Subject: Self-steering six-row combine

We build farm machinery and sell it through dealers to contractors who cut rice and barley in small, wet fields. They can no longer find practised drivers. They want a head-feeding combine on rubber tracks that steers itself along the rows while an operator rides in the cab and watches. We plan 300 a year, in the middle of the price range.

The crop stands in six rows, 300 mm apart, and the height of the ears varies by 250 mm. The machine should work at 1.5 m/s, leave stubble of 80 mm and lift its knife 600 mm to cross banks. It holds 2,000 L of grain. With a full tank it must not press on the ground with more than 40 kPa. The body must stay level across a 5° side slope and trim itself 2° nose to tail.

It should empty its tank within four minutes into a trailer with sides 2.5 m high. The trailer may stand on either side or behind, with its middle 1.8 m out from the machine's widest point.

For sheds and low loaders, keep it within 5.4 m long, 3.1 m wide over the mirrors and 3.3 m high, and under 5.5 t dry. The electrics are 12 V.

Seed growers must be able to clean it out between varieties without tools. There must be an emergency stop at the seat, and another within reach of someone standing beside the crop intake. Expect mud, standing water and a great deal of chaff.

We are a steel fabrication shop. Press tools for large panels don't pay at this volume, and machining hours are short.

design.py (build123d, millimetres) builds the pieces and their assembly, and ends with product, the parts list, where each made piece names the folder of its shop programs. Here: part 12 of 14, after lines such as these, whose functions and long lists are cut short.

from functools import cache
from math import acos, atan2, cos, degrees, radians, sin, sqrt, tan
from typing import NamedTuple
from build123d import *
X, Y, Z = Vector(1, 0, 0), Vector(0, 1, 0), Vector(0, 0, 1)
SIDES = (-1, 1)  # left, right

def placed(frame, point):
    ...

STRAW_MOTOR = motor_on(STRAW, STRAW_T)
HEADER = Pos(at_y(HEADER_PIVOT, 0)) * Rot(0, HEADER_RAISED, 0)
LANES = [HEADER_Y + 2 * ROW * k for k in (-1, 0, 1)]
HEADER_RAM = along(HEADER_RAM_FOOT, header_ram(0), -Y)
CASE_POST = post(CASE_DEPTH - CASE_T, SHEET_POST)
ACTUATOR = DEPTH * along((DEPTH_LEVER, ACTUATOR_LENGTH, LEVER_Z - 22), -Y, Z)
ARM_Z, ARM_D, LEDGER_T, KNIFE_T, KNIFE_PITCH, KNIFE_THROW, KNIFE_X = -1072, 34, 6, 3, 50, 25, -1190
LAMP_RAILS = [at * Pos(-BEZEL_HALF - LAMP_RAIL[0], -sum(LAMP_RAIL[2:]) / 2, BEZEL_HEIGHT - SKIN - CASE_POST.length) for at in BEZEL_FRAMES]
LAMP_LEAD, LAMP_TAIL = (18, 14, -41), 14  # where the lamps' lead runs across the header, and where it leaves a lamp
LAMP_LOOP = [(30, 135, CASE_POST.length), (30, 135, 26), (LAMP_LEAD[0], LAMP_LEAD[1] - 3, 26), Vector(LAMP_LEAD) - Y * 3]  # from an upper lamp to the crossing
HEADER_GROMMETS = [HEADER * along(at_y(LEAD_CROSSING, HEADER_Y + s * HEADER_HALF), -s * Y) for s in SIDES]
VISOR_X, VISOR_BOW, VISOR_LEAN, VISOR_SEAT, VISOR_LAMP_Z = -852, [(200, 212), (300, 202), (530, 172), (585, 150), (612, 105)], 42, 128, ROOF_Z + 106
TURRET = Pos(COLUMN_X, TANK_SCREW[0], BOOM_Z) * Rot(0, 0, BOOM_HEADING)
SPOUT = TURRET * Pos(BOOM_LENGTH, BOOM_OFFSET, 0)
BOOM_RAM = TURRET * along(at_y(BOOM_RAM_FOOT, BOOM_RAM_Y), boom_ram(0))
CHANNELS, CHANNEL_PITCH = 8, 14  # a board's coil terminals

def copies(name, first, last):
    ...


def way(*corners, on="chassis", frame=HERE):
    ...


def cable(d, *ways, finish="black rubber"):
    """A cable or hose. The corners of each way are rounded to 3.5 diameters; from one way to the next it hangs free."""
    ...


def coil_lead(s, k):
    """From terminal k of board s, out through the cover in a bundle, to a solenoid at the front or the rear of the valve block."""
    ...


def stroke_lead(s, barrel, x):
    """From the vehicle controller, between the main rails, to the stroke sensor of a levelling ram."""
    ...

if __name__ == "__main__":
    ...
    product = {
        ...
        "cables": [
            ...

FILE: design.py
            cable(20, way((-20, 0, 128), (-20, 0, 200), frame=STRAW_MOTOR), way((1955, -200, 1680), (1955, -110, 1680), (1955, -110, 1150), (830, -110, 1150), (830, -10, 1330), (500, -10, 1330), (380, 100, 1330), (180, 100, 1330), (180, 200, 1200), (180, 200, 940), (-10, 200, 940), (-10, 390, 940), (-450, 390, 940), (-450, 390, 744))),  # back to the valve
            cable(20, way((-450, 450, 744), (-450, 450, 860), (380, 450, 860), (380, 450, 610), (810, 450, 610), (810, 450, 820), (810, 820, 820))),  # unloading motor
            cable(20, way((-390, 450, 744), (-390, 450, 830), (-70, 450, 830), (-70, 450, 630), (-70, 790, 630), (810, 790, 630), (810, 590, 630), (810, 590, 780), (810, 820, 780))),  # unloading motor
            cable(13, way((-450, 270, 744), (-450, 270, 800), (-450, 170, 800), (-450, 170, 650), (80, 170, 650), (80, -400, 650), (400, -400, 650), (400, -400, 700)), way((-70, 115, 70), (0, 115, 70), (0, 55, 70), on="header barrel", frame=HEADER_RAM)),  # header ram
            cable(13, way((-390, 510, 744), (-390, 510, 800), (-390, 610, 800), (-585, 610, 800), (-585, 610, 530), (-585, 1040, 530), (2450, 1040, 530), (2450, 1040, 2150), (2700, 1040, 2150), (2700, 1040, 2200)), way((0, 0, 170), (60, 40, 170), on="turret", frame=TURRET), way((0, 130, 70), (0, 45, 70), on="boom barrel", frame=BOOM_RAM)),  # boom ram
            cable(13, way((-450, 300, 744), (-450, 300, 840), (-450, 140, 840), (-450, 140, 630), (80, 140, 630), (80, 140, 510), (1350, 140, 510), (1350, -100, 510), (1480, -100, 510), (1480, -100, 460)), way((1480, -220, 385), (1480, -290, 385), (1480, -290, 435), on="left lift barrel")),  # left lift ram
            cable(13, way((-390, 300, 744), (-390, 300, 800), (-390, 120, 800), (-390, 120, 620), (80, 120, 620), (80, 120, 510), (1230, 120, 510), (1230, -100, 510), (1330, -100, 510), (1330, -100, 460)), way((1330, -220, 385), (1330, -290, 385), (1330, -290, 435), on="left lift barrel")),  # left lift ram
            cable(13, way((-450, 360, 744), (-450, 360, 830), (280, 360, 830), (280, 140, 830), (280, 140, 530), (1480, 140, 530), (1480, 140, 410), (1480, 0, 410), (1480, 0, 510), (1480, 100, 510), (1480, 100, 460)), way((1480, 220, 385), (1480, 290, 385), (1480, 290, 435), on="right lift barrel")),  # right lift ram
            cable(13, way((-390, 360, 744), (-390, 360, 810), (300, 360, 810), (300, 120, 810), (300, 120, 530), (1230, 120, 530), (1230, 0, 530), (1230, 0, 630), (1330, 0, 630), (1330, 0, 510), (1330, 100, 510), (1330, 100, 460)), way((1330, 220, 385), (1330, 290, 385), (1330, 290, 435), on="right lift barrel")),  # right lift ram
            cable(13, way((-450, 420, 744), (-450, 420, 830), (-70, 420, 830), (-70, 420, 630), (-70, 250, 630), (820, 250, 630), (820, -100, 630), (1000, -100, 630), (1000, -100, 460)), way((1000, -220, 385), (1000, -290, 385), (1000, -290, 435), on="left pitch barrel")),  # left pitch ram
            cable(13, way((-390, 420, 744), (-390, 420, 810), (-100, 420, 810), (-100, 420, 700), (-100, 100, 700), (30, 100, 700), (30, 100, 510), (30, -100, 510), (850, -100, 510), (850, -100, 460)), way((850, -220, 385), (850, -290, 385), (850, -290, 435), on="left pitch barrel")),  # left pitch ram
            cable(13, way((-450, 480, 744), (-450, 480, 800), (-550, 480, 800), (-550, 480, 630), (-550, 180, 630), (80, 180, 630), (80, -80, 630), (80, -80, 510), (870, -80, 510), (870, 100, 510), (1000, 100, 510), (1000, 100, 460)), way((1000, 220, 385), (1000, 290, 385), (1000, 290, 435), on="right pitch barrel")),  # right pitch ram
            cable(13, way((-390, 480, 744), (-390, 480, 930), (310, 480, 930), (310, 100, 930), (310, 100, 510), (850, 100, 510), (850, 100, 460)), way((850, 220, 385), (850, 290, 385), (850, 290, 435), on="right pitch barrel")),  # right pitch ram
            cable(34, way((2403, -100, 1220), (2403, -100, 1060), (1230, -100, 1010), (1230, 120, 1010))),  # oil filler
            cable(34, way((2403, -10, 1220), (2403, -10, 1060), (1890, -10, 1010), (1890, 120, 1010))),  # fuel filler
            cable(10, way((1890, 120, 690), (1890, 50, 690), (1890, 50, 900), (1890, 130, 900), (940, 130, 900), (940, 260, 900), (680, 260, 900))),  # fuel feed
            cable(10, way((1890, 120, 860), (1890, 80, 860), (1730, 80, 860), (1730, 260, 860), (1730, 260, 1080), (940, 260, 1080), (940, 260, 960), (680, 260, 960))),  # fuel return
            cable(38, way((425, 690, 1325), (200, 760, 1325), (200, 915, 1325))),  # coolant to the radiator
            cable(38, way((210, 915, 850), (210, 790, 850), (400, 740, 850))),  # coolant to the engine
            cable(14, way((-360, 660, 810), (-360, 660, 870), (20, 660, 870), (20, 660, 970), (20, 330, 970), (20, 330, 860), (295, 330, 860)), finish="red rubber"),  # battery plus to starter
            cable(14, way((-360, 940, 810), (-360, 940, 980), (-360, 640, 980), (-360, 640, 860), (340, 640, 860), (340, 500, 860), (400, 500, 860))),  # battery minus to engine block
            cable(10, way((-351, 660, 800), (-310, 660, 800), (-310, 860, 800), (-310, 860, 880), (-150, 860, 880), (-150, 860, 704)), finish="red rubber"),  # battery plus to fuse box
            cable(10, way((-351, 940, 800), (-310, 940, 800), (-310, 940, 880), (-150, 940, 880), (-150, 940, 704))),  # battery minus to fuse box
            cable(10, way((-110, 940, 704), (-110, 940, 750), (10, 940, 750), (10, 940, 970), (10, 680, 970), (265, 680, 970)), finish="red rubber"),  # alternator
            cable(14, way((-110, 900, 704), (-110, 900, 820), (340, 900, 820), (340, 470, 820), (340, 470, 1100), (400, 470, 1100))),  # engine loom
            cable(8, way((-130, 860, 704), (-130, 860, 770), (-130, 730, 770), (-280, 730, 770), (-280, 730, 679))),  # vehicle controller
            cable(8, way((-150, 900, 704), (-150, 900, 770), (-240, 890, 770), (-240, 890, 679))),  # unloader controller
            cable(5, way((-116, 860, 704), (-116, 860, 756), (-24, 860, 756), (-24, 860, 554), (-24, 410, 554), (-197, 410, 554), (-197, 410, 668), (-258, 318, 668), (-258, 318, 648))),  # first board
            cable(5, way((-110, 860, 704), (-110, 860, 750), (-30, 860, 750), (-30, 860, 560), (-30, 410, 560), (-190, 410, 560), (-190, 410, 668), (-122, 502, 668), (-122, 502, 648))),  # second board
            cable(5, way((-104, 860, 704), (-104, 860, 744), (-36, 860, 744), (-36, 860, 566), (-36, 410, 566), (-183, 410, 566), (-183, 410, 666), (-150, 368, 666), (-150, 368, 648))),  # CAN to the first board
            cable(4, way((-145, 368, 648), (-145, 368, 674), (-165, 440, 674), (-232, 452, 674), (-232, 452, 648))),  # CAN to the second board
            cable(6, way((-240, 730, 679), (-240, 730, 730), (-130, 760, 730), (-130, 760, 640))),  # body inclinometer
            cable(10, way((-240, 650, 679), (-240, 650, 720), (-240, 100, 720), (-240, 100, 890), (-240, -170, 890), (-160, -170, 890), (-160, -170, 850))),  # travel and steering valves, axle speeds
            cable(6, way((-150, 920, 704), (-150, 920, 820), (-10, 920, 820), (-10, 920, 960), (-10, 30, 960), (-10, 30, 1160), (200, 30, 1160), (235, 12, 1100))),  # thresher clutch
            cable(5, way((-280, 650, 679), (-280, 650, 700), (-280, 150, 700), (-280, 150, 620), (810, 150, 620), (810, 110, 620), (1740, 110, 620), (1740, 240, 620), (1740, 240, 960), (1680, 240, 960))),  # oil level
            cable(5, way((-280, 690, 679), (-280, 690, 700), (-320, 690, 700), (-320, 690, 620), (-320, 160, 620), (890, 160, 620), (890, 160, 670), (890, 110, 670), (2360, 110, 670), (2360, 110, 960), (2360, 240, 960), (2340, 240, 960))),  # fuel level
            cable(16, way((-130, 920, 704), (-130, 920, 790), (-10, 920, 790), (-10, 130, 790), (-200, 130, 790), (-200, 130, 1545), (-505, 130, 1545), (-505, 212, 1545))),  # cab loom
            cable(8, way((-520, 212, 1582), (-520, 90, 1582), (-520, 90, 1740))),  # display
            cable(6, way((-500, 212, 1582), (-500, 170, 1582), (-330, 130, 1620), (-330, 130, 1740))),  # left joystick
            cable(6, way((-540, 212, 1582), (-540, 180, 1582), (-527, 180, 1657), (-527, 800, 1657), (-520, 800, 1700), (-520, 800, 1740))),  # right joystick
            cable(6, way((-540, 212, 1570), (-540, 165, 1570), (-520, 165, 1668), (-520, 560, 1668), (-520, 560, 1740))),  # cab stop button
            cable(5, way((-540, 212, 1558), (-540, 150, 1558), (-516, 150, 1654), (-516, 260, 1654), (-513, 760, 1630), (-590, 860, 1600), (-590, 930, 1310), (-691, 952, 1310))),  # indicator
            cable(12, way((-537, 212, 1541), (-537, 50, 1541), (-537, 50, 1720), (-600, -8, 1720), (-725, -8, 2440), (-725, 10, 2540), (-725, 10, 2720), (-660, 80, 2720), (-660, 80, 2650))),  # roof loom
            cable(5, way((-660, 58, 2650), (-660, 58, 2675), (-680, -20, 2740), (-735, -20, 2750), (-735, -20, 2778))),  # front antenna
            cable(5, way((-640, 60, 2650), (-640, 60, 2680), (225, -20, 2680), (225, -20, 2778))),  # rear antenna
            cable(8, way((-640, 100, 2650), (-640, 100, 2690), (-560, 300, 2690), (-560, 300, 2606))),  # air conditioner
            cable(5, way((-680, 85, 2650), (-680, 85, 2680), (-830, 140, 2680), (-830, 140, 2635), (-885, 140, 2635), (-885, 140, VISOR_LAMP_Z), (VISOR_X - VISOR_SEAT, 140, VISOR_LAMP_Z))),  # work lamp
            cable(5, way((-680, 100, 2650), (-680, 100, 2695), (-830, 930, 2695), (-830, 930, 2635), (-885, 930, 2635), (-885, 930, VISOR_LAMP_Z), (VISOR_X - VISOR_SEAT, 930, VISOR_LAMP_Z))),  # work lamp
            cable(6, way((-130, 880, 704), (-130, 880, 810), (60, 880, 810), (60, 830, 810), (60, 830, 960), (60, -290, 960), (460, -290, 960), (460, -290, 1650)), way((460, -340, 1810), (460, -900, 1810), (400, -900, 1810), (400, -900, 1848), on="lid")),  # feed chain stop button
            cable(6, way((-110, 880, 704), (-110, 880, 740), (0, 880, 740), (0, 930, 740), (0, 930, 980), (60, 930, 980), (60, -80, 980), (60, -80, 1690), (350, -80, 1690), (350, -160, 1690), (700, -160, 1690), (700, -160, 1225), (1930, -160, 1225), (1930, -160, 1640), (1930, -230, 1710)), way((1930, -340, 1820), (1930, -900, 1820), (2110, -900, 1820), (2110, -900, 1856), on="lid")),  # beacons
            cable(5, way((2104, -900, 1856), (2104, -900, 1828), (2000, -900, 1828), (2000, -900, 1856), on="lid")),  # second beacon
            cable(5, way((-150, 880, 704), (-150, 880, 1000), (-150, -10, 1000), (-150, -10, 870), (-150, -280, 870), (210, -280, 870), (210, -280, 1000)), way((-20, -280, 40), (-170, -280, 40), (-400, -350, 60), (-900, -350, -40), (-1020, -400, -150), on="header", frame=HEADER), way((-700, LAMP_LEAD[1] + 3, LAMP_LEAD[2]), Vector(LAMP_LEAD) + Y * 3, (LAMP_LEAD[0], LAMP_LEAD[1] + 3, 18), (30, 135, 18), (30, 135, CASE_POST.length), on="header", frame=LAMP_RAILS[0])),  # upper left headlamp
            cable(4, way(*[placed(LAMP_RAILS[0], p) for p in LAMP_LOOP], placed(HEADER_GROMMETS[1], (0, 0, -30)), *[placed(LAMP_RAILS[1], p) for p in LAMP_LOOP[::-1]], on="header")),  # upper right headlamp
            cable(4, way((-138, 880, 704), (-138, 880, 985), (-138, -10, 985), (-138, -10, 855), (-138, -295, 855), (210, -295, 855), (210, -295, 1000)), way((-20, -295, 52), (-170, -295, 52), (-400, -370, 72), (-853, -420, 7), (-853, -1060, 7), (-853, -1160, 7), (-869, -1200, 92), (-869, -1242, 92), on="header", frame=HEADER)),  # left indicator
            *[cable(4, way((-1454, y + 16, -1012), (-1454, y + 16, -996), (-1391, y + 21, -1005), (-1346, y + 21, ARM_Z), (-770, y + 21, ARM_Z), (-595, y + 21, -1010), (-595, y + 21, -950), (-595, -420 + s * 30, -950), (-614, -420 + s * 8, -950), on="header", frame=HEADER)) for s, y in zip(SIDES, LANES[::2])],  # ground feelers
            cable(4, way((30, 135, CASE_POST.length), (30, 135, 36), (30, -35, 36), (30, -35, CASE_POST.length), on="header", frame=LAMP_RAILS[0])),  # lower headlamp
            cable(4, way((30, 135, CASE_POST.length), (30, 135, 36), (30, -35, 36), (30, -35, CASE_POST.length), on="header", frame=LAMP_RAILS[1])),  # lower headlamp
            cable(10, way((-280, 930, 679), (-280, 930, 730), (-280, 840, 730), (80, 840, 730), (80, 840, 530), (80, 1020, 530), (2420, 1020, 530), (2420, 740, 530), (2500, 740, 530), (2500, 740, 2160), (2500, 610, 2160), (2420, 610, 2160), (2420, 610, 2219))),  # slew motor and its potentiometer
            cable(6, way((-280, 850, 679), (-280, 850, 710), (-280, 780, 710), (-280, 780, 660), (900, 780, 660), (900, 110, 660), (900, 110, 1410), (1380, 110, 1410), (1380, 110, 2430), (1230, 20, 2430), (1230, 20, 2402))),  # yield sensor
            cable(5, way((-260, 930, 679), (-260, 930, 735), (-260, 1050, 735), (-30, 1050, 735), (-30, 975, 735), (-30, 975, 500), (-30, 1060, 500), (2520, 1060, 500), (2520, 1060, 2070), (2730, 1060, 2070), (2730, 1060, 2200)), way((0, 0, 200), (60, 50, 200), on="turret", frame=TURRET), way((0, 130, 110), (0, 31, 110), on="boom barrel", frame=BOOM_RAM)),  # boom ram's stroke sensor
            cable(6, way((-260, 690, 679), (-260, 690, 760), (-60, 690, 760), (-60, 690, 935), (-60, -258, 935), (210, -258, 935), (210, -258, 1000)), way((-20, -258, 40), (-170, -258, 40), (-400, -380, -300), on="header", frame=HEADER), way((0, 50, -40), (0, 50, 46), on="depth barrel", frame=ACTUATOR)),  # depth actuator and its potentiometer
            cable(5, way((-260, 710, 679), (-260, 710, 770), (-50, 710, 770), (-50, 710, 950), (-50, -300, 950), (450, -300, 950), (450, -300, 1600)), way((420, -330, 1700), (400, -360, 1700), (350, -360, 1700), on="lid")),  # ear sensor
            cable(5, way((-104, 920, 704), (-104, 920, 760), (-44, 1067, 760), (20, 1067, 670), (826, 1067, 670), (826, 1067, 800)), way((826, 1066, 990), (826, 1066, 1040), (826, 1097, 1040), (600, 1097, 1130), (458, 1097, 1130), on="screen door")),  # air screen motor
            cable(5, way((-104, 912, 704), (-104, 912, 750), (-50, 1067, 750), (16, 1067, 662), (834, 1067, 662), (834, 1067, 800)), way((834, 1066, 990), (834, 1066, 1040), (834, 1110, 1040), (700, 1110, 866), (0, 1112, 866), (0, 1112, 1020), on="screen door")),  # chaff blower
            cable(10, way((-240, 930, 679), (-240, 930, 720), (-240, 1040, 720), (-40, 1040, 720), (-40, 960, 720), (-40, 960, 510), (-40, 1050, 510), (2460, 1050, 510), (2460, 1050, 2080), (2720, 1050, 2080), (2720, 1050, 2200)), way((0, 0, 190), (60, 50, 190), on="turret", frame=TURRET), way((230, 290, 103), (560, 290, 103), (610, 290, 123), (670, 290, 123), (720, 290, 103), (4020, 290, 103), (4110, 426, 100), (4220, 426, 100), (4220, 426, 15), on="boom", frame=TURRET)),  # spout camera and lamp
            cable(5, way((85, 136, 15), (85, 136, 40), (150, 136, 40), (203, 136, -131), (203, 65, -131), on="boom", frame=SPOUT)),  # on to the spout's work lamp
            *(coil_lead(s, k) for s in SIDES for k in range(CHANNELS)),
            *(stroke_lead(s, f"{name} {axis} barrel", x) for s, name in zip(SIDES, ("left", "right")) for axis, x in (("pitch", 960), ("lift", 1440))),
        ],
        "order": [
            {"group": "frame", "steps": [
                {"put": ["Main rail-1"]},
                {"put": ["Cross member-1"], "from": [0, 0, 1], "travel": 10},
                {"put": ["Main rail-2"], "from": [0, 1, 0], "travel": 850},
                {"put": [*copies("Cross member", 2, 4)], "from": [0, 0, 1], "travel": 70},
                {"put": ["Left rail-1"], "from": [0, 0, 1], "travel": 90},
                {"put": ["Right rail-1"], "from": [0, 0, 1], "travel": 70},
                {"put": ["Nose plate-1"], "from": [0, 0, 1], "travel": 250},
                {"put": ["Crank hanger-1"], "from": [0, -1, 0], "travel": 950},
                {"put": ["Crank hanger-2"], "from": [0, 1, 0], "travel": 900},
                {"put": ["Crank hanger-3"], "from": [0, -1, 0], "travel": 950},
                {"put": ["Crank hanger-4"], "from": [0, 1, 0], "travel": 900},
                {"put": ["Front crank shaft-1"], "from": [0, -1, 0], "travel": 1460},
                {"put": ["Crank shaft-1"], "from": [0, -1, 0], "travel": 1450},
                {"put": [*copies("Ram lug", 1, 4)], "from": [0, 0, -1], "travel": 350},
                {"put": [*copies("Ram gusset", 1, 2)], "from": [0, 0, -1], "travel": 250},
                {"put": [*copies("Engine bearer", 1, 5)], "from": [0, 0, 1], "travel": 70},
                {"put": [*copies("Room post", 1, 4)], "from": [0, 0, 1], "travel": 770},
                {"put": [*copies("Room rail", 1, 2)], "from": [0, 0, 1], "travel": 60},
                {"put": ["Tensioner plate-1"], "from": [0, 0, 1], "travel": 820},
                {"put": [*copies("Header post", 1, 2)], "from": [0, 0, 1], "travel": 820},
                {"put": [*copies("Ram ear", 1, 2)], "from": [0, 0, 1], "travel": 820},
                {"put": ["Flat lug-20"], "from": [0, 0, 1], "travel": 880},
                {"put": ["Room post-5"], "from": [0, 0, 1], "travel": 880},
                {"put": [*copies("Fork shank", 3, 4)], "from": [0, 0, 1], "travel": 910},
                {"put": ["Cab beam-1"], "from": [0, 0, 1], "travel": 550},
                {"put": ["Tail member-1"], "from": [0, 0, 1], "travel": 880},
                {"put": ["Idler post-9"], "from": [0, 0, 1], "travel": 70},
                {"put": ["Idler post-8"], "from": [0, 0, 1], "travel": 160},
                {"put": ["Idler post-7"], "from": [-1, 0, 0], "travel": 860},
                {"put": ["Idler post-12"], "from": [0, 0, 1], "travel": 70},
                {"put": ["Idler post-11"], "from": [0, 0, 1], "travel": 160},
                {"put": ["Idler post-10"], "from": [-1, 0, 0], "travel": 860},
                {"put": [*copies("Lamp rail", 5, 6)], "from": [0, 1, 0], "travel": 100},
                {"put": [*copies("Weld nut M8", 66, 69)], "from": [1, 0, 0], "travel": 1700},
                {"put": ["Case post-35"], "from": [0, 1, 0], "travel": 100},
                {"put": ["Flat lug-12"], "from": [0, 0, 1], "travel": 880},
                {"put": ["Flat lug-13"], "from": [0, 1, 0], "travel": 150},
                {"put": ["Flat lug-14"], "from": [0, -1, 0], "travel": 1330},
                {"put": ["Flat lug-15"], "from": [0, 1, 0], "travel": 150},
                {"put": ["Tank tray-1"], "from": [0, 0, 1], "travel": 820},
                {"put": [*copies("Weld nut M8", 46, 49)], "from": [0, 0, -1], "travel": 360},
                {"put": [*copies("Screen post", 8, 11)], "from": [0, 0, 1], "travel": 820},
                {"put": ["Equipment tray-1"], "from": [0, 0, 1], "travel": 820},
                {"put": [*copies("Weld nut M6", 21, 22)], "from": [0, 0, -1], "travel": 360},
                {"put": [*copies("Weld nut M8", 50, 51)], "from": [0, 0, -1], "travel": 360},
                {"put": [*copies("Weld nut M10", 7, 8)], "from": [0, 0, -1], "travel": 360},
                {"put": [*copies("Weld nut M6", 15, 20)], "from": [0, 0, -1], "travel": 360},
                {"put": [*copies("Side post", 19, 20)], "from": [0, 0, 1], "travel": 820},
            ]},
            {"group": "left front crank weld", "steps": [
                {"put": ["Front crank plate-1"]},
                {"put": ["Crank web-1"], "from": [-0.2964, 0, -0.9551], "travel": 220},
                {"put": ["Front crank plate-2"], "from": [0, 0, 1], "travel": 370},
                {"put": ["Crank web-2"], "from": [0.2964, 0, 0.9551], "travel": 330},
                {"put": [*copies("Long hub", 1, 2)], "from": [0, -1, 0], "travel": 130},
            ]},
            {"group": "left front crank", "steps": [
                {"put": ["@left front crank weld"]},
                {"put": [*copies("Long bush", 1, 2)], "from": [0, -1, 0], "travel": 160},
                {"put": ["Dust seal 90-3"], "from": [0, 1, 0], "travel": 10},
                {"put": ["Dust seal 90-4"], "from": [0, -1, 0], "travel": 10},
                {"put": ["Grease nipple-2"], "from": [1, 0, 0], "travel": 30},
                {"put": ["Dust seal 90-1"], "from": [0, 1, 0], "travel": 10},
                {"put": ["Dust seal 90-2"], "from": [0, -1, 0], "travel": 10},
                {"put": ["Grease nipple-1"], "from": [-0.7071, 0, -0.7071], "travel": 130},
            ]},
            {"group": "left rear crank weld", "steps": [
                {"put": ["Rear crank plate-1"]},
                {"put": ["Crank hub-1"], "from": [0, -1, 0], "travel": 80},
                {"put": ["Rear crank plate-2"], "from": [0, 1, 0], "travel": 30},
            ]},
            {"group": "left rear crank", "steps": [
                {"put": ["@left rear crank weld"]},
                {"put": ["Crank bush-1"], "from": [0, -1, 0], "travel": 80},
                {"put": ["Dust seal 50-1"], "from": [0, -1, 0], "travel": 10},
                {"put": ["Dust seal 50-2"], "from": [0, 1, 0], "travel": 10},
                {"put": ["Grease nipple-5"], "from": [-1, 0, 0], "travel": 50},
            ]},
            {"group": "left linkage", "steps": [
                {"put": ["@left front crank"]},
                {"put": ["Levelling ram barrel-3", "Pitch ram rod-1"], "from": [0, 0, 1], "travel": 110},
                {"put": ["@left rear crank"], "from": [1, 0, 0], "travel": 70},
                {"put": [*copies("Clevis pin", 1, 2)], "from": [0, -1, 0], "travel": 110},
                {"put": ["Wide washer M16-1"], "from": [0, 1, 0], "travel": 80},
                {"put": ["Thin nut M16-1"], "from": [0, 1, 0], "travel": 70},
                {"put": ["Wide washer M16-2"], "from": [0, 1, 0], "travel": 80},
                {"put": ["Thin nut M16-2"], "from": [0, 1, 0], "travel": 70},
            ]},
            {"group": "right front crank weld", "steps": [
                {"put": ["Front crank plate-3"]},
                {"put": ["Crank web-3"], "from": [-0.2964, 0, -0.9551], "travel": 220},
                {"put": ["Front crank plate-4"], "from": [0, 0, 1], "travel": 370},
                {"put": ["Crank web-4"], "from": [0.2964, 0, 0.9551], "travel": 330},
                {"put": [*copies("Long hub", 3, 4)], "from": [0, -1, 0], "travel": 130},
            ]},
            {"group": "right front crank", "steps": [
                {"put": ["@right front crank weld"]},
                {"put": [*copies("Long bush", 3, 4)], "from": [0, -1, 0], "travel": 160},
                {"put": ["Dust seal 90-7"], "from": [0, -1, 0], "travel": 10},
                {"put": ["Dust seal 90-8"], "from": [0, 1, 0], "travel": 10},
                {"put": ["Grease nipple-4"], "from": [1, 0, 0], "travel": 30},
                {"put": ["Dust seal 90-5"], "from": [0, -1, 0], "travel": 10},
                {"put": ["Dust seal 90-6"], "from": [0, 1, 0], "travel": 10},
                {"put": ["Grease nipple-3"], "from": [-0.7071, 0, -0.7071], "travel": 130},
            ]},
            {"group": "right rear crank weld", "steps": [
                {"put": ["Rear crank plate-3"]},
                {"put": ["Crank hub-2"], "from": [0, -1, 0], "travel": 80},
                {"put": ["Rear crank plate-4"], "from": [0, 1, 0], "travel": 30},
            ]},
            {"group": "right rear crank", "steps": [
                {"put": ["@right rear crank weld"]},
                {"put": ["Crank bush-2"], "from": [0, -1, 0], "travel": 80},
                {"put": ["Dust seal 50-3"], "from": [0, -1, 0], "travel": 10},
                {"put": ["Dust seal 50-4"], "from": [0, 1, 0], "travel": 10},
                {"put": ["Grease nipple-6"], "from": [-1, 0, 0], "travel": 50},
            ]},
            {"group": "right linkage", "steps": [
                {"put": ["@right front crank"]},
                {"put": ["Levelling ram barrel-4", "Pitch ram rod-2"], "from": [0, 0, 1], "travel": 110},
                {"put": ["@right rear crank"], "from": [1, 0, 0], "travel": 70},
                {"put": [*copies("Clevis pin", 5, 6)], "from": [0, 1, 0], "travel": 110},
                {"put": ["Wide washer M16-5"], "from": [0, -1, 0], "travel": 80},
                {"put": ["Thin nut M16-5"], "from": [0, -1, 0], "travel": 70},
                {"put": ["Wide washer M16-6"], "from": [0, -1, 0], "travel": 80},
                {"put": ["Thin nut M16-6"], "from": [0, -1, 0], "travel": 70},
            ]},
            {"group": "left track weld", "steps": [
                {"put": ["Track beam-1"]},
                {"put": ["Beam strap-1"], "from": [1, 0, 0], "travel": 1320},
                {"put": ["Beam strap-2"], "from": [-1, 0, 0], "travel": 1430},
                {"put": [*copies("Roller plate", 1, 2)], "from": [0, 0, 1], "travel": 300},
                {"put": [*copies("Roller boss", 1, 9)], "from": [0, -1, 0], "travel": 110},
                {"put": ["Front stub-1"], "from": [0, 1, 0], "travel": 110},
                {"put": ["Track stub-1"], "from": [0, 0, 1], "travel": 210},
                {"put": ["Tension lug-1"], "from": [0, 0, 1], "travel": 110},
                {"put": ["Track guide-1"], "from": [0, 0, -1], "travel": 120},
            ]},
            {"group": "left fork", "steps": [
                {"put": ["Fork shank-1"]},
                {"put": [*copies("Fork cheek", 1, 2)], "from": [0, 0, 1], "travel": 180},
                {"put": ["Flat lug-1"], "from": [0, 0, 1], "travel": 70},
                {"put": ["Flat lug-3"], "from": [0, 0, 1], "travel": 80},
            ]},
            {"group": "left idler wheel", "steps": [
                {"put": ["Idler-1"]},
                {"put": ["Bearing outer ring-37", "Bearing inner ring-37"], "from": [0, 1, 0], "travel": 30},
                {"put": ["Idler axle-1"], "from": [0, -1, 0], "travel": 100},
                {"put": ["Bearing outer ring-38", "Bearing inner ring-38"], "from": [0, -1, 0], "travel": 70},
                {"put": ["Idler spacer-1"], "from": [0, 1, 0], "travel": 50},
                {"put": ["Idler spacer-2"], "from": [0, -1, 0], "travel": 50},
            ]},
            {"group": "left idler unit", "steps": [
                {"put": ["Flange nut M20-37"]},
                {"put": ["@left idler wheel"], "from": [0, -1, 0], "travel": 40},
                {"put": ["Flange nut M20-38"], "from": [0, -1, 0], "travel": 40},
                {"put": ["@left fork"], "from": [-1, 0, 0], "travel": 200},
            ]},
            {"group": "left track frame", "steps": [
                {"put": ["@left track weld"]},
                {"group": "left track screw", "steps": [
                    {"put": ["Bolt M20x150-1"]},
                    {"put": ["Flange nut M20-41"], "from": [1, 0, 0], "travel": 120},
                ]},
                {"put": ["@left track screw"], "path": [[-90, 0, 0], [0, 0, 120]]},
                {"put": ["Bearing outer ring-1", "Bearing inner ring-1"], "from": [0, 1, 0], "travel": 420},
                {"put": ["Roller shaft-1"], "from": [0, -1, 0], "travel": 180},
                {"put": ["Bearing outer ring-3", "Bearing inner ring-3"], "from": [0, 1, 0], "travel": 420},
                {"put": ["Mud seal-3"], "from": [0, 1, 0], "travel": 400},
                {"put": ["Road wheel-3"], "path": [[0, 12, 0], [0, 0, -180]]},
                {"put": ["Roller shaft-2"], "from": [0, -1, 0], "travel": 240},
                {"put": ["Bearing outer ring-5", "Bearing inner ring-5"], "from": [0, 1, 0], "travel": 420},
                {"put": ["Mud seal-5"], "from": [0, 1, 0], "travel": 400},
                {"put": ["Road wheel-5"], "path": [[0, 12, 0], [0, 0, -190]]},
                {"put": ["Roller shaft-3"], "from": [0, -1, 0], "travel": 240},
                {"put": ["Bearing outer ring-7", "Bearing inner ring-7"], "from": [0, 1, 0], "travel": 420},
                {"put": ["Roller shaft-4"], "from": [0, -1, 0], "travel": 240},
                {"put": ["Bearing outer ring-9", "Bearing inner ring-9"], "from": [0, 1, 0], "travel": 420},
                {"put": ["Roller shaft-5"], "from": [0, -1, 0], "travel": 240},
                {"put": ["Bearing outer ring-11", "Bearing inner ring-11"], "from": [0, 1, 0], "travel": 420},
                {"put": ["Roller shaft-6"], "from": [0, -1, 0], "travel": 240},
                {"put": ["Bearing outer ring-13", "Bearing inner ring-13"], "from": [0, 1, 0], "travel": 420},
                {"put": ["Roller shaft-7"], "from": [0, -1, 0], "travel": 240},
                {"put": ["Bearing outer ring-15", "Bearing inner ring-15"], "from": [0, 1, 0], "travel": 420},
                {"put": ["Roller shaft-8"], "from": [0, -1, 0], "travel": 240},
                {"put": ["Bearing outer ring-17", "Bearing inner ring-17"], "from": [0, 1, 0], "travel": 420},
                {"put": ["Roller shaft-9"], "from": [0, -1, 0], "travel": 240},
                {"put": ["Bearing outer ring-2", "Bearing outer ring-4", "Bearing outer ring-6", "Bearing outer ring-8", "Bearing outer ring-10", "Bearing outer ring-12", "Bearing outer ring-14", "Bearing outer ring-16", "Bearing outer ring-18", "Bearing inner ring-2", "Bearing inner ring-4", "Bearing inner ring-6", "Bearing inner ring-8", "Bearing inner ring-10", "Bearing inner ring-12", "Bearing inner ring-14", "Bearing inner ring-16", "Bearing inner ring-18"], "from": [0, -1, 0], "travel": 100},
                {"put": ["Mud seal-1"], "from": [0, 1, 0], "travel": 400},
                {"put": ["Road wheel-1"], "from": [0, 1, 0], "travel": 400},
                {"put": ["Mud seal-2", "Mud seal-4", "Mud seal-6"], "from": [0, -1, 0], "travel": 80},
                {"put": ["Road wheel-2", "Road wheel-4", "Road wheel-6"], "from": [0, -1, 0], "travel": 80},
                {"put": ["Mud seal-7"], "from": [0, 1, 0], "travel": 400},
                {"put": ["Road wheel-7"], "from": [0, 1, 0], "travel": 400},
                {"put": ["Mud seal-8"], "from": [0, -1, 0], "travel": 80},
                {"put": ["Road wheel-8"], "from": [0, -1, 0], "travel": 80},
                {"put": ["Mud seal-9"], "from": [0, 1, 0], "travel": 400},
                {"put": ["Road wheel-9"], "from": [0, 1, 0], "travel": 400},
                {"put": ["Mud seal-10"], "from": [0, -1, 0], "travel": 80},
                {"put": ["Road wheel-10"], "from": [0, -1, 0], "travel": 80},
                {"put": ["Mud seal-11"], "from": [0, 1, 0], "travel": 400},
                {"put": ["Road wheel-11"], "from": [0, 1, 0], "travel": 400},
                {"put": ["Mud seal-12"], "from": [0, -1, 0], "travel": 80},
                {"put": ["Road wheel-12"], "from": [0, -1, 0], "travel": 80},
                {"put": ["Mud seal-13"], "from": [0, 1, 0], "travel": 400},
                {"put": ["Road wheel-13"], "from": [0, 1, 0], "travel": 400},
                {"put": ["Mud seal-14"], "from": [0, -1, 0], "travel": 80},
                {"put": ["Road wheel-14"], "from": [0, -1, 0], "travel": 80},
                {"put": ["Mud seal-15"], "from": [0, 1, 0], "travel": 400},
                {"put": ["Road wheel-15"], "from": [0, 1, 0], "travel": 400},
                {"put": ["Mud seal-16"], "from": [0, -1, 0], "travel": 80},
                {"put": ["Road wheel-16"], "from": [0, -1, 0], "travel": 80},
                {"put": ["Mud seal-17"], "from": [0, 1, 0], "travel": 400},
                {"put": ["Road wheel-17"], "from": [0, 1, 0], "travel": 400},
                {"put": ["Mud seal-18"], "from": [0, -1, 0], "travel": 80},
                {"put": ["Road wheel-18"], "from": [0, -1, 0], "travel": 80},
                {"put": ["Flange nut M20-1"], "from": [0, 1, 0], "travel": 350},
                {"put": ["Flange nut M20-2"], "from": [0, -1, 0], "travel": 40},
                {"put": ["Flange nut M20-3"], "from": [0, 1, 0], "travel": 350},
                {"put": ["Flange nut M20-4"], "from": [0, -1, 0], "travel": 40},
                {"put": ["Flange nut M20-5"], "from": [0, 1, 0], "travel": 350},
                {"put": ["Flange nut M20-6"], "from": [0, -1, 0], "travel": 40},
                {"put": ["Flange nut M20-7"], "from": [0, 1, 0], "travel": 350},
                {"put": ["Flange nut M20-8"], "from": [0, -1, 0], "travel": 40},
                {"put": ["Flange nut M20-9"], "from": [0, 1, 0], "travel": 350},
                {"put": ["Flange nut M20-10"], "from": [0, -1, 0], "travel": 40},
                {"put": ["Flange nut M20-11"], "from": [0, 1, 0], "travel": 350},
                {"put": ["Flange nut M20-12"], "from": [0, -1, 0], "travel": 40},
                {"put": ["Flange nut M20-13"], "from": [0, 1, 0], "travel": 350},
                {"put": ["Flange nut M20-14"], "from": [0, -1, 0], "travel": 40},
                {"put": ["Flange nut M20-15"], "from": [0, 1, 0], "travel": 350},
                {"put": ["Flange nut M20-16"], "from": [0, -1, 0], "travel": 40},
                {"put": ["Flange nut M20-17"], "from": [0, 1, 0], "travel": 350},
                {"put": ["Flange nut M20-18"], "from": [0, -1, 0], "travel": 40},
                {"put": ["Spring guide-1"], "from": [1, 0, 0], "travel": 300},
                {"put": ["Idler spring-1"], "from": [1, 0, 0], "travel": 300},
                {"put": ["@left idler unit"], "from": [1, 0, 0], "travel": 380},
            ]},
            {"group": "right track weld", "steps": [
                {"put": ["Track beam-2"]},
                {"put": ["Beam strap-3"], "from": [1, 0, 0], "travel": 1320},
                {"put": ["Beam strap-4"], "from": [-1, 0, 0], "travel": 1430},
                {"put": [*copies("Roller plate", 3, 4)], "from": [0, 0, 1], "travel": 300},
                {"put": [*copies("Roller boss", 10, 18)], "from": [0, -1, 0], "travel": 110},
                {"put": ["Front stub-2"], "from": [0, -1, 0], "travel": 110},
                {"put": ["Track stub-2"], "from": [0, 0, 1], "travel": 210},
                {"put": ["Tension lug-2"], "from": [0, 0, 1], "travel": 110},
                {"put": ["Track guide-2"], "from": [0, 0, -1], "travel": 120},
            ]},
            {"group": "right fork", "steps": [
                {"put": ["Fork shank-2"]},
                {"put": [*copies("Fork cheek", 3, 4)], "from": [0, 0, 1], "travel": 180},
                {"put": ["Flat lug-2"], "from": [0, 0, 1], "travel": 70},
                {"put": ["Flat lug-4"], "from": [0, 0, 1], "travel": 80},
            ]},
            {"group": "right idler wheel", "steps": [
                {"put": ["Idler-2"]},
                {"put": ["Bearing outer ring-39", "Bearing inner ring-39"], "from": [0, 1, 0], "travel": 30},
                {"put": ["Idler axle-2"], "from": [0, -1, 0], "travel": 100},
                {"put": ["Bearing outer ring-40", "Bearing inner ring-40"], "from": [0, -1, 0], "travel": 70},
                {"put": ["Idler spacer-3"], "from": [0, 1, 0], "travel": 50},
                {"put": ["Idler spacer-4"], "from": [0, -1, 0], "travel": 50},
            ]},
            {"group": "right idler unit", "steps": [
                {"put": ["Flange nut M20-39"]},
                {"put": ["@right idler wheel"], "from": [0, -1, 0], "travel": 40},
                {"put": ["Flange nut M20-40"], "from": [0, -1, 0], "travel": 40},
                {"put": ["@right fork"], "from": [-1, 0, 0], "travel": 200},
            ]},
            {"group": "right track frame", "steps": [
                {"put": ["@right track weld"]},
                {"group": "right track screw", "steps": [
                    {"put": ["Bolt M20x150-2"]},
                    {"put": ["Flange nut M20-42"], "from": [1, 0, 0], "travel": 120},
                ]},
                {"put": ["@right track screw"], "path": [[-90, 0, 0], [0, 0, 120]]},
                {"put": ["Bearing outer ring-19", "Bearing inner ring-19"], "from": [0, 1, 0], "travel": 30},
                {"put": ["Roller shaft-10"], "from": [0, -1, 0], "travel": 550},
                {"put": ["Bearing outer ring-22", "Bearing inner ring-22"], "from": [0, -1, 0], "travel": 420},
                {"put": ["Mud seal-22"], "from": [0, -1, 0], "travel": 400},
                {"put": ["Road wheel-22"], "path": [[0, -12, 0], [0, 0, -180]]},
                {"put": ["Roller shaft-11"], "from": [0, 1, 0], "travel": 240},
                {"put": ["Bearing outer ring-24", "Bearing inner ring-24"], "from": [0, -1, 0], "travel": 420},
                {"put": ["Mud seal-24"], "from": [0, -1, 0], "travel": 400},
                {"put": ["Road wheel-24"], "path": [[0, -12, 0], [0, 0, -190]]},
                {"put": ["Roller shaft-12"], "from": [0, 1, 0], "travel": 240},
                {"put": ["Bearing outer ring-25", "Bearing inner ring-25"], "from": [0, 1, 0], "travel": 100},
                {"put": ["Roller shaft-13"], "from": [0, -1, 0], "travel": 550},
                {"put": ["Bearing outer ring-27", "Bearing inner ring-27"], "from": [0, 1, 0], "travel": 100},
                {"put": ["Roller shaft-14"], "from": [0, -1, 0], "travel": 550},
                {"put": ["Bearing outer ring-29", "Bearing inner ring-29"], "from": [0, 1, 0], "travel": 100},
                {"put": ["Roller shaft-15"], "from": [0, -1, 0], "travel": 550},
                {"put": ["Bearing outer ring-31", "Bearing inner ring-31"], "from": [0, 1, 0], "travel": 100},
                {"put": ["Roller shaft-16"], "from": [0, -1, 0], "travel": 550},
                {"put": ["Bearing outer ring-33", "Bearing inner ring-33"], "from": [0, 1, 0], "travel": 100},
                {"put": ["Roller shaft-17"], "from": [0, -1, 0], "travel": 550},
                {"put": ["Bearing outer ring-35", "Bearing inner ring-35"], "from": [0, 1, 0], "travel": 100},
                {"put": ["Roller shaft-18"], "from": [0, -1, 0], "travel": 550},
                {"put": ["Bearing outer ring-20", "Bearing inner ring-20"], "from": [0, -1, 0], "travel": 420},
                {"put": ["Bearing outer ring-21", "Bearing outer ring-23", "Bearing inner ring-21", "Bearing inner ring-23"], "from": [0, 1, 0], "travel": 100},
                {"put": ["Bearing outer ring-26", "Bearing outer ring-28", "Bearing outer ring-30", "Bearing outer ring-32", "Bearing outer ring-34", "Bearing outer ring-36", "Bearing inner ring-26", "Bearing inner ring-28", "Bearing inner ring-30", "Bearing inner ring-32", "Bearing inner ring-34", "Bearing inner ring-36"], "from": [0, -1, 0], "travel": 420},
                {"put": ["Mud seal-19"], "from": [0, 1, 0], "travel": 80},
                {"put": ["Road wheel-19"], "from": [0, 1, 0], "travel": 80},
                {"put": ["Mud seal-20"], "from": [0, -1, 0], "travel": 400},
                {"put": ["Road wheel-20"], "from": [0, -1, 0], "travel": 400},
                {"put": ["Mud seal-21", "Mud seal-23", "Mud seal-25"], "from": [0, 1, 0], "travel": 80},
                {"put": ["Road wheel-21", "Road wheel-23", "Road wheel-25"], "from": [0, 1, 0], "travel": 80},
                {"put": ["Mud seal-26"], "from": [0, -1, 0], "travel": 400},
                {"put": ["Road wheel-26"], "from": [0, -1, 0], "travel": 400},
                {"put": ["Mud seal-27"], "from": [0, 1, 0], "travel": 80},
                {"put": ["Road wheel-27"], "from": [0, 1, 0], "travel": 80},
                {"put": ["Mud seal-28"], "from": [0, -1, 0], "travel": 400},
                {"put": ["Road wheel-28"], "from": [0, -1, 0], "travel": 400},
                {"put": ["Mud seal-29"], "from": [0, 1, 0], "travel": 80},
                {"put": ["Road wheel-29"], "from": [0, 1, 0], "travel": 80},
                {"put": ["Mud seal-30"], "from": [0, -1, 0], "travel": 400},
                {"put": ["Road wheel-30"], "from": [0, -1, 0], "travel": 400},
                {"put": ["Mud seal-31"], "from": [0, 1, 0], "travel": 80},
                {"put": ["Road wheel-31"], "from": [0, 1, 0], "travel": 80},
                {"put": ["Mud seal-32"], "from": [0, -1, 0], "travel": 400},
                {"put": ["Road wheel-32"], "from": [0, -1, 0], "travel": 400},
                {"put": ["Mud seal-33"], "from": [0, 1, 0], "travel": 80},
                {"put": ["Road wheel-33"], "from": [0, 1, 0], "travel": 80},
                {"put": ["Mud seal-34"], "from": [0, -1, 0], "travel": 400},
                {"put": ["Road wheel-34"], "from": [0, -1, 0], "travel": 400},
                {"put": ["Mud seal-35"], "from": [0, 1, 0], "travel": 80},
                {"put": ["Road wheel-35"], "from": [0, 1, 0], "travel": 80},
                {"put": ["Mud seal-36"], "from": [0, -1, 0], "travel": 400},
                {"put": ["Road wheel-36"], "from": [0, -1, 0], "travel": 400},
                {"put": ["Flange nut M20-19"], "from": [0, 1, 0], "travel": 40},
                {"put": ["Flange nut M20-20"], "from": [0, -1, 0], "travel": 350},
                {"put": ["Flange nut M20-21"], "from": [0, 1, 0], "travel": 40},
                {"put": ["Flange nut M20-22"], "from": [0, -1, 0], "travel": 350},
                {"put": ["Flange nut M20-23"], "from": [0, 1, 0], "travel": 40},
                {"put": ["Flange nut M20-24"], "from": [0, -1, 0], "travel": 350},
                {"put": ["Flange nut M20-25"], "from": [0, 1, 0], "travel": 40},
                {"put": ["Flange nut M20-26"], "from": [0, -1, 0], "travel": 350},
                {"put": ["Flange nut M20-27"], "from": [0, 1, 0], "travel": 40},
                {"put": ["Flange nut M20-28"], "from": [0, -1, 0], "travel": 350},
                {"put": ["Flange nut M20-29"], "from": [0, 1, 0], "travel": 40},
                {"put": ["Flange nut M20-30"], "from": [0, -1, 0], "travel": 350},
                {"put": ["Flange nut M20-31"], "from": [0, 1, 0], "travel": 40},
                {"put": ["Flange nut M20-32"], "from": [0, -1, 0], "travel": 350},
                {"put": ["Flange nut M20-33"], "from": [0, 1, 0], "travel": 40},
                {"put": ["Flange nut M20-34"], "from": [0, -1, 0], "travel": 350},
                {"put": ["Flange nut M20-35"], "from": [0, 1, 0], "travel": 40},
                {"put": ["Flange nut M20-36"], "from": [0, -1, 0], "travel": 350},
                {"put": ["Spring guide-2"], "from": [1, 0, 0], "travel": 300},
                {"put": ["Idler spring-2"], "from": [1, 0, 0], "travel": 300},
                {"put": ["@right idler unit"], "from": [1, 0, 0], "travel": 380},
            ]},
            {"group": "engine", "steps": [
                {"put": ["Engine-1", "Flywheel-1", "Engine fan-1"]},
                {"put": ["Fan belt-1"], "in_place": "wound"},
                {"put": ["Engine pulley-1"], "from": [0, -1, 0], "travel": 30},
                {"put": [*copies("Bolt M12x45", 26, 31)], "from": [0, -1, 0], "travel": 170},
            ]},
            {"group": "room lid", "steps": [
                {"put": ["Engine room lid-1"]},
                {"put": [*copies("Rivet nut M8", 5, 8)], "from": [0, 0, 1], "travel": 30},
            ]},
            {"group": "housing", "steps": [
                {"put": ["Right wall-1"]},
                {"put": [*copies("Belt arm pad", 1, 2)], "from": [0, 1, 0], "travel": 60},
                {"put": [*copies("Weld nut M8", 27, 30)], "from": [0, -1, 0], "travel": 20},
                {"put": [*copies("Weld nut M8", 13, 20)], "from": [0, -1, 0], "travel": 20},
                {"put": ["Front wall-1"], "from": [0, 0, -1], "travel": 1270},
                {"put": ["Weld nut M8-25"], "from": [0, 0, -1], "travel": 1270},
                {"put": ["Rear wall-1"], "from": [0, 0, 1], "travel": 680},
                {"put": ["Weld nut M8-21"], "path": [[-10, 0, 0], [0, 0, 330]]},
                {"put": ["Weld nut M8-22"], "path": [[-10, 0, 0], [0, 0, 330]]},
                {"put": ["Weld nut M8-26"], "from": [0, 0, -1], "travel": 1270},
                {"put": [*copies("Tie bar", 1, 2)], "from": [0, 0, 1], "travel": 1170},
                {"put": [*copies("Tie bar", 3, 4)], "from": [0, -1, 0], "travel": 810},
                {"put": [*copies("Tie bar", 5, 8)], "from": [0, -1, 0], "travel": 800},
                {"put": ["Shedder-2"], "from": [0, -1, 0], "travel": 800},
                {"put": ["Hatch plate-2"], "from": [0, 0.6691, -0.7431], "travel": 810},
                {"put": ["Leaf seat-1"], "from": [-0.994, 0, -0.1095], "travel": 330},
                {"put": ["Leaf seat-2"], "from": [0.99399, 0, 0.1095], "travel": 530},
                {"put": ["Shield post-1"], "from": [0, 0, 1], "travel": 890},
                {"put": ["Ear table-1"], "from": [0, 0, -1], "travel": 690},
                {"put": [*copies("Screw trough", 1, 2)], "from": [0, -1, 0], "travel": 810},
                {"put": ["Weld nut M8-56"], "from": [-0.7071, 0, 0.7071], "travel": 1410},
                {"put": ["Weld nut M8-57"], "from": [0.7071, 0, 0.7071], "travel": 1690},
                {"put": ["Weld nut M8-58"], "from": [-0.7071, 0, 0.7071], "travel": 1410},
                {"put": [*copies("Weld nut M8", 59, 60)], "from": [0, 0, 1], "travel": 1190},
                {"put": ["Weld nut M8-61"], "from": [0.7071, 0, 0.7071], "travel": 1370},
                {"put": ["Weld nut M8-62"], "from": [0, 0, 1], "travel": 1190},
                {"put": ["Weld nut M8-63"], "from": [0.7071, 0, 0.7071], "travel": 1370},
                {"put": ["Fan scroll-1"], "from": [0, -1, 0], "travel": 800},
                {"group": "return chute", "steps": [
                    {"put": ["Return chute-1"]},
                    {"put": ["Return spout-1"], "from": [-0.36791, -0.68326, -0.63071], "travel": 130},
                ]},
                {"put": ["@return chute"], "from": [0.36791, 0.68326, 0.63071], "travel": 590},
                {"put": [*copies("Riser foot", 1, 2)], "from": [0, 1, 0], "travel": 300},

                {"put": ["Door lug-1"], "from": [0.7071, 0, -0.7071], "travel": 900},
                {"put": ["Door lug-2"], "from": [-0.7071, 0, -0.7071], "travel": 620},
                {"put": ["Door lug-3"], "from": [0.7071, 0, -0.7071], "travel": 580},
                {"put": ["Door lug-4"], "from": [-0.7071, 0, -0.7071], "travel": 940},
                {"put": ["Grain riser-1"], "from": [0, 0, 1], "travel": 1250},
                {"put": ["Tailings riser-1"], "from": [0, 0, 1], "travel": 1650},
                {"put": ["Return floor-1"], "from": [0, 0, 1], "travel": 970},
                {"put": [*copies("Weld nut M6", 3, 6)], "from": [0, 0, -1], "travel": 1220},
                {"put": ["Cradle post-1"], "from": [0, 0, 1], "travel": 1070},
                {"put": ["Cradle-1"], "from": [0, 0, 1], "travel": 300},
                {"put": ["Straw stay-1"], "from": [0.99105, -0.13348, 0], "travel": 540},
                {"put": ["Straw plate-1"], "from": [0.80902, -0.58779, 0], "travel": 510},
                {"put": ["Chain guide-6"], "from": [-0.4384, -0.8988, 0], "travel": 1210},
            ]},
            {"group": "left wall", "steps": [
                {"put": ["Left wall-1"]},
                {"put": ["Shedder-1"], "from": [0.0358, 0, 0.9994], "travel": 570},
                {"put": ["Tension lug-3"], "from": [0, -1, 0], "travel": 60},
                {"put": [*copies("Weld nut M10", 11, 12)], "from": [0, 1, 0], "travel": 50},
                {"put": [*copies("Weld nut M8", 1, 12)], "from": [0, 1, 0], "travel": 50},
                {"put": [*copies("Weld nut M8", 23, 24)], "from": [0, -1, 0], "travel": 70},
                {"put": [*copies("Shield post", 16, 22)], "from": [0, 0, 1], "travel": 950},
                {"put": [*copies("Side post", 1, 6)], "from": [0, -1, 0], "travel": 150},
                {"put": ["Screen post-1"], "from": [0, 1, 0], "travel": 50},
                {"put": ["Flat lug-9"], "from": [0, 0, 1], "travel": 50},
                {"put": [*copies("Idler post", 1, 2)], "from": [0, -1, 0], "travel": 150},
                {"put": ["Idler post-3"], "from": [0, -1, 0], "travel": 110},
                {"put": ["Chain guide-1"], "from": [0.99403, 0, 0.10914], "travel": 1880},
                {"put": ["Chain guide-2"], "from": [0.99403, 0, 0.10914], "travel": 1570},
                {"put": ["Chain guide-3"], "from": [0.99403, 0, 0.10914], "travel": 1260},
                {"put": ["Chain guide-4"], "from": [0.99403, 0, 0.10914], "travel": 950},
                {"put": ["Chain guide-5"], "from": [0.99403, 0, 0.10914], "travel": 640},
            ]},
            {"group": "left side", "steps": [
                {"put": ["Cam follower-1"]},
                {"put": ["@left wall"], "from": [0, -1, 0], "travel": 140},
                {"put": ["Lock nut M12-1"], "from": [0, -1, 0], "travel": 150},
            ]},
            {"group": "grain screw", "steps": [
                {"put": ["Cross core-1"]},
                {"put": ["Cross flighting-1"], "from": [0, 1, 0], "travel": 860},
                {"put": ["Cross flighting-2"], "from": [0, 1, 0], "travel": 650},
                {"put": ["Cross flighting-3"], "from": [0, 1, 0], "travel": 440},
                {"put": ["Cross flighting-4"], "from": [0, 1, 0], "travel": 230},
                {"put": ["Long stub-1"], "from": [0, -1, 0], "travel": 110},
                {"put": ["Long stub-3"], "from": [0, 1, 0], "travel": 200},
            ]},
            {"group": "tailings screw", "steps": [
                {"put": ["Cross core-2"]},
                {"put": ["Cross flighting-5"], "from": [0, 1, 0], "travel": 860},
                {"put": ["Cross flighting-6"], "from": [0, 1, 0], "travel": 650},
                {"put": ["Cross flighting-7"], "from": [0, 1, 0], "travel": 440},
                {"put": ["Cross flighting-8"], "from": [0, 1, 0], "travel": 230},
                {"put": ["Long stub-2"], "from": [0, -1, 0], "travel": 110},
                {"put": ["Long stub-4"], "from": [0, 1, 0], "travel": 200},
            ]},
            {"group": "grain lift", "steps": [
                {"put": ["Tank core-1"]},
                {"put": ["Cross flighting-9"], "from": [0, 0, 1], "travel": 1540},
                {"put": ["Cross flighting-10"], "from": [0, 0, 1], "travel": 1330},
                {"put": ["Cross flighting-11"], "from": [0, 0, 1], "travel": 1120},
                {"put": ["Cross flighting-12"], "from": [0, 0, 1], "travel": 1600},
                {"put": ["Cross flighting-13"], "from": [0, 0, 1], "travel": 700},
                {"put": ["Cross flighting-14"], "from": [0, 0, 1], "travel": 490},
                {"put": ["Cross flighting-15"], "from": [0, 0, 1], "travel": 280},
                {"put": ["Long stub-6", "Long stub-8"], "from": [0, 0, 1], "travel": 1660},
                {"put": [*copies("Flat lug", 5, 6)], "from": [0, 0, 1], "travel": 170},
            ]},
            {"group": "tailings lift", "steps": [
                {"put": ["Cross core-3"]},
                {"put": ["Chopper spacer-12"], "from": [0, 0, -1], "travel": 10},
                {"put": ["Chopper spacer-13"], "from": [0, 0, 1], "travel": 10},
                {"put": ["Chopper spacer-14"], "from": [0, 0, 1], "travel": 10},
                {"put": ["Cross flighting-16"], "from": [0, 0, 1], "travel": 1150},
                {"put": ["Cross flighting-17"], "from": [0, 0, 1], "travel": 940},
                {"put": ["Cross flighting-18"], "from": [0, 0, 1], "travel": 730},
                {"put": ["Cross flighting-19"], "from": [0, 0, 1], "travel": 520},
                {"put": ["Cross flighting-20"], "from": [0, 0, 1], "travel": 310},
                {"put": ["Long stub-7"], "from": [0, 0, 1], "travel": 1190},
                {"put": [*copies("Flat lug", 7, 8)], "from": [0, 0, 1], "travel": 100},
                {"put": ["Long stub-5"], "from": [0, 0, 1], "travel": 190},
            ]},
            {"group": "fan", "steps": [
                {"put": ["Cross shaft-1"]},
                {"put": ["Fan spider-1"], "from": [0, -1, 0], "travel": 230},
                {"put": ["Fan spider-2"], "from": [0, 1, 0], "travel": 210},
                {"put": [*copies("Fan blade", 1, 2)], "from": [0, -1, 0], "travel": 830},
                {"put": [*copies("Fan blade", 3, 4)], "from": [0, 0, 1], "travel": 130},
            ]},
            {"group": "chopper", "steps": [
                {"put": ["Cross shaft-2"]},
                {"put": ["Chopper spacer-1"], "from": [0, -1, 0], "travel": 180},
                {"put": ["Chopper disc-1"], "from": [0, 1, 0], "travel": 760},
                {"put": ["Chopper spacer-2"], "from": [0, 1, 0], "travel": 750},
                {"put": ["Chopper disc-2"], "from": [0, 1, 0], "travel": 670},
                {"put": ["Chopper spacer-3"], "from": [0, 1, 0], "travel": 670},
                {"put": ["Chopper disc-3"], "from": [0, 1, 0], "travel": 590},
                {"put": ["Chopper spacer-4"], "from": [0, 1, 0], "travel": 590},
                {"put": ["Chopper disc-4"], "from": [0, 1, 0], "travel": 500},
                {"put": ["Chopper spacer-5"], "from": [0, 1, 0], "travel": 500},
                {"put": ["Chopper disc-5"], "from": [0, 1, 0], "travel": 420},
                {"put": ["Chopper spacer-6"], "from": [0, 1, 0], "travel": 420},
                {"put": ["Chopper disc-6"], "from": [0, 1, 0], "travel": 340},
                {"put": ["Chopper spacer-7"], "from": [0, 1, 0], "travel": 330},
                {"put": ["Chopper disc-7"], "from": [0, 1, 0], "travel": 250},
                {"put": ["Chopper spacer-8"], "from": [0, 1, 0], "travel": 250},
                {"put": ["Chopper disc-8"], "from": [0, 1, 0], "travel": 170},
                {"put": ["Chopper spacer-9"], "from": [0, 1, 0], "travel": 170},
            ]},
            {"group": "sieve box", "steps": [
                {"put": ["Sieve side-1"]},
                {"put": ["Grain pan-2"], "from": [0, 0, 1], "travel": 80},
                {"put": ["Grain pan-3"], "from": [-0.0349, 0, -0.9994], "travel": 260},
                {"put": ["Sieve side-2"], "from": [0, 0, 1], "travel": 280},
                {"put": ["Sieve strap-1"], "from": [0, -1, 0], "travel": 30},
                {"put": ["Sieve strap-2"], "from": [0, 1, 0], "travel": 30},
                {"put": ["Grain screen-1"], "from": [-1, 0, 0], "travel": 850},
                {"put": ["Grain pan-1"], "path": [[-130, 0, 0], [0, 0, -190]]},
                {"put": ["Tine guide-10"], "from": [0, 0, -1], "travel": 80},
                {"put": ["Chain guide-13"], "from": [1, 0, 0], "travel": 1010},
                {"put": ["Chain guide-14"], "from": [1, 0, 0], "travel": 700},
                {"put": [*copies("Chain guide", 15, 16)], "from": [1, 0, 0], "travel": 1010},
                {"put": ["Chain guide-17"], "from": [1, 0, 0], "travel": 700},
                {"put": ["Chain guide-18"], "from": [1, 0, 0], "travel": 390},
                {"put": [*copies("Pin", 2, 3)], "from": [-1, 0, 0], "travel": 480},
            ]},
            {"group": "sieve", "steps": [
                {"put": ["@sieve box"]},
                {"group": "eccentric 1", "steps": [
                    {"put": ["Eccentric-1"]},
                    {"put": ["Set screw M8x12-5"], "from": [-0.86603, 0, -0.5], "travel": 30},
                ]},
                {"put": ["Sieve bearing outer ring-1", "Sieve bearing inner ring-1"], "path": [[0, 12, 0], [120, 0, 0]]},
                {"put": ["@eccentric 1"], "path": [[0, 25, 0], [130, 0, 0]]},
                {"group": "eccentric 2", "steps": [
                    {"put": ["Eccentric-2"]},
                    {"put": ["Set screw M8x12-6"], "from": [-0.86603, 0, 0.5], "travel": 30},
                ]},
                {"put": ["Sieve bearing outer ring-2", "Sieve bearing inner ring-2"], "path": [[0, -12, 0], [120, 0, 0]]},
                {"put": ["@eccentric 2"], "path": [[0, -25, 0], [130, 0, 0]]},
                {"put": ["Cross shaft-3"], "from": [0, -1, 0], "travel": 780},
            ]},
            {"group": "drum", "steps": [
                {"put": ["Drum shell-1"]},
                {"put": ["Drum cone-1"], "from": [-1, 0, 0], "travel": 10},
                {"put": [*copies("Rivet nut M8", 11, 15)], "from": [0, 1, 0], "travel": 30},
                {"put": [*copies("Rivet nut M8", 16, 20)], "from": [0, 0.5, 0.86603], "travel": 60},
                {"put": [*copies("Rivet nut M8", 21, 25)], "from": [0, -0.5, 0.86603], "travel": 60},
                {"put": [*copies("Rivet nut M8", 26, 30)], "from": [0, -1, 0], "travel": 30},
                {"put": [*copies("Rivet nut M8", 31, 35)], "from": [0, -0.5, -0.86603], "travel": 60},
                {"put": [*copies("Rivet nut M8", 36, 40)], "from": [0, 0.5, -0.86603], "travel": 60},
                {"put": ["Drum end-1"], "from": [1, 0, 0], "travel": 30},
                {"put": ["Drum hub-1"], "from": [-1, 0, 0], "travel": 30},
                {"put": ["Drum hub-2"], "from": [1, 0, 0], "travel": 30},
                {"group": "tooth bar 1", "steps": [
                    {"put": ["Tooth bar-1"]},
                    {"put": [*copies("Drum tooth", 1, 6)], "from": [0, 0, 1], "travel": 240},
                ]},
                {"put": ["@tooth bar 1"], "from": [0, 0, 1], "travel": 250},
                {"put": [*copies("Bolt M8x25", 51, 55)], "from": [0, 1, 0], "travel": 80},
                {"group": "tooth bar 2", "steps": [
                    {"put": ["Tooth bar-2"]},
                    {"put": [*copies("Drum tooth", 7, 12)], "from": [0, 0.5, 0.866], "travel": 90},
                ]},
                {"put": ["@tooth bar 2"], "from": [1, 0, 0], "travel": 1250},
                {"put": [*copies("Bolt M8x25", 56, 60)], "from": [0, 0.5, 0.86603], "travel": 80},
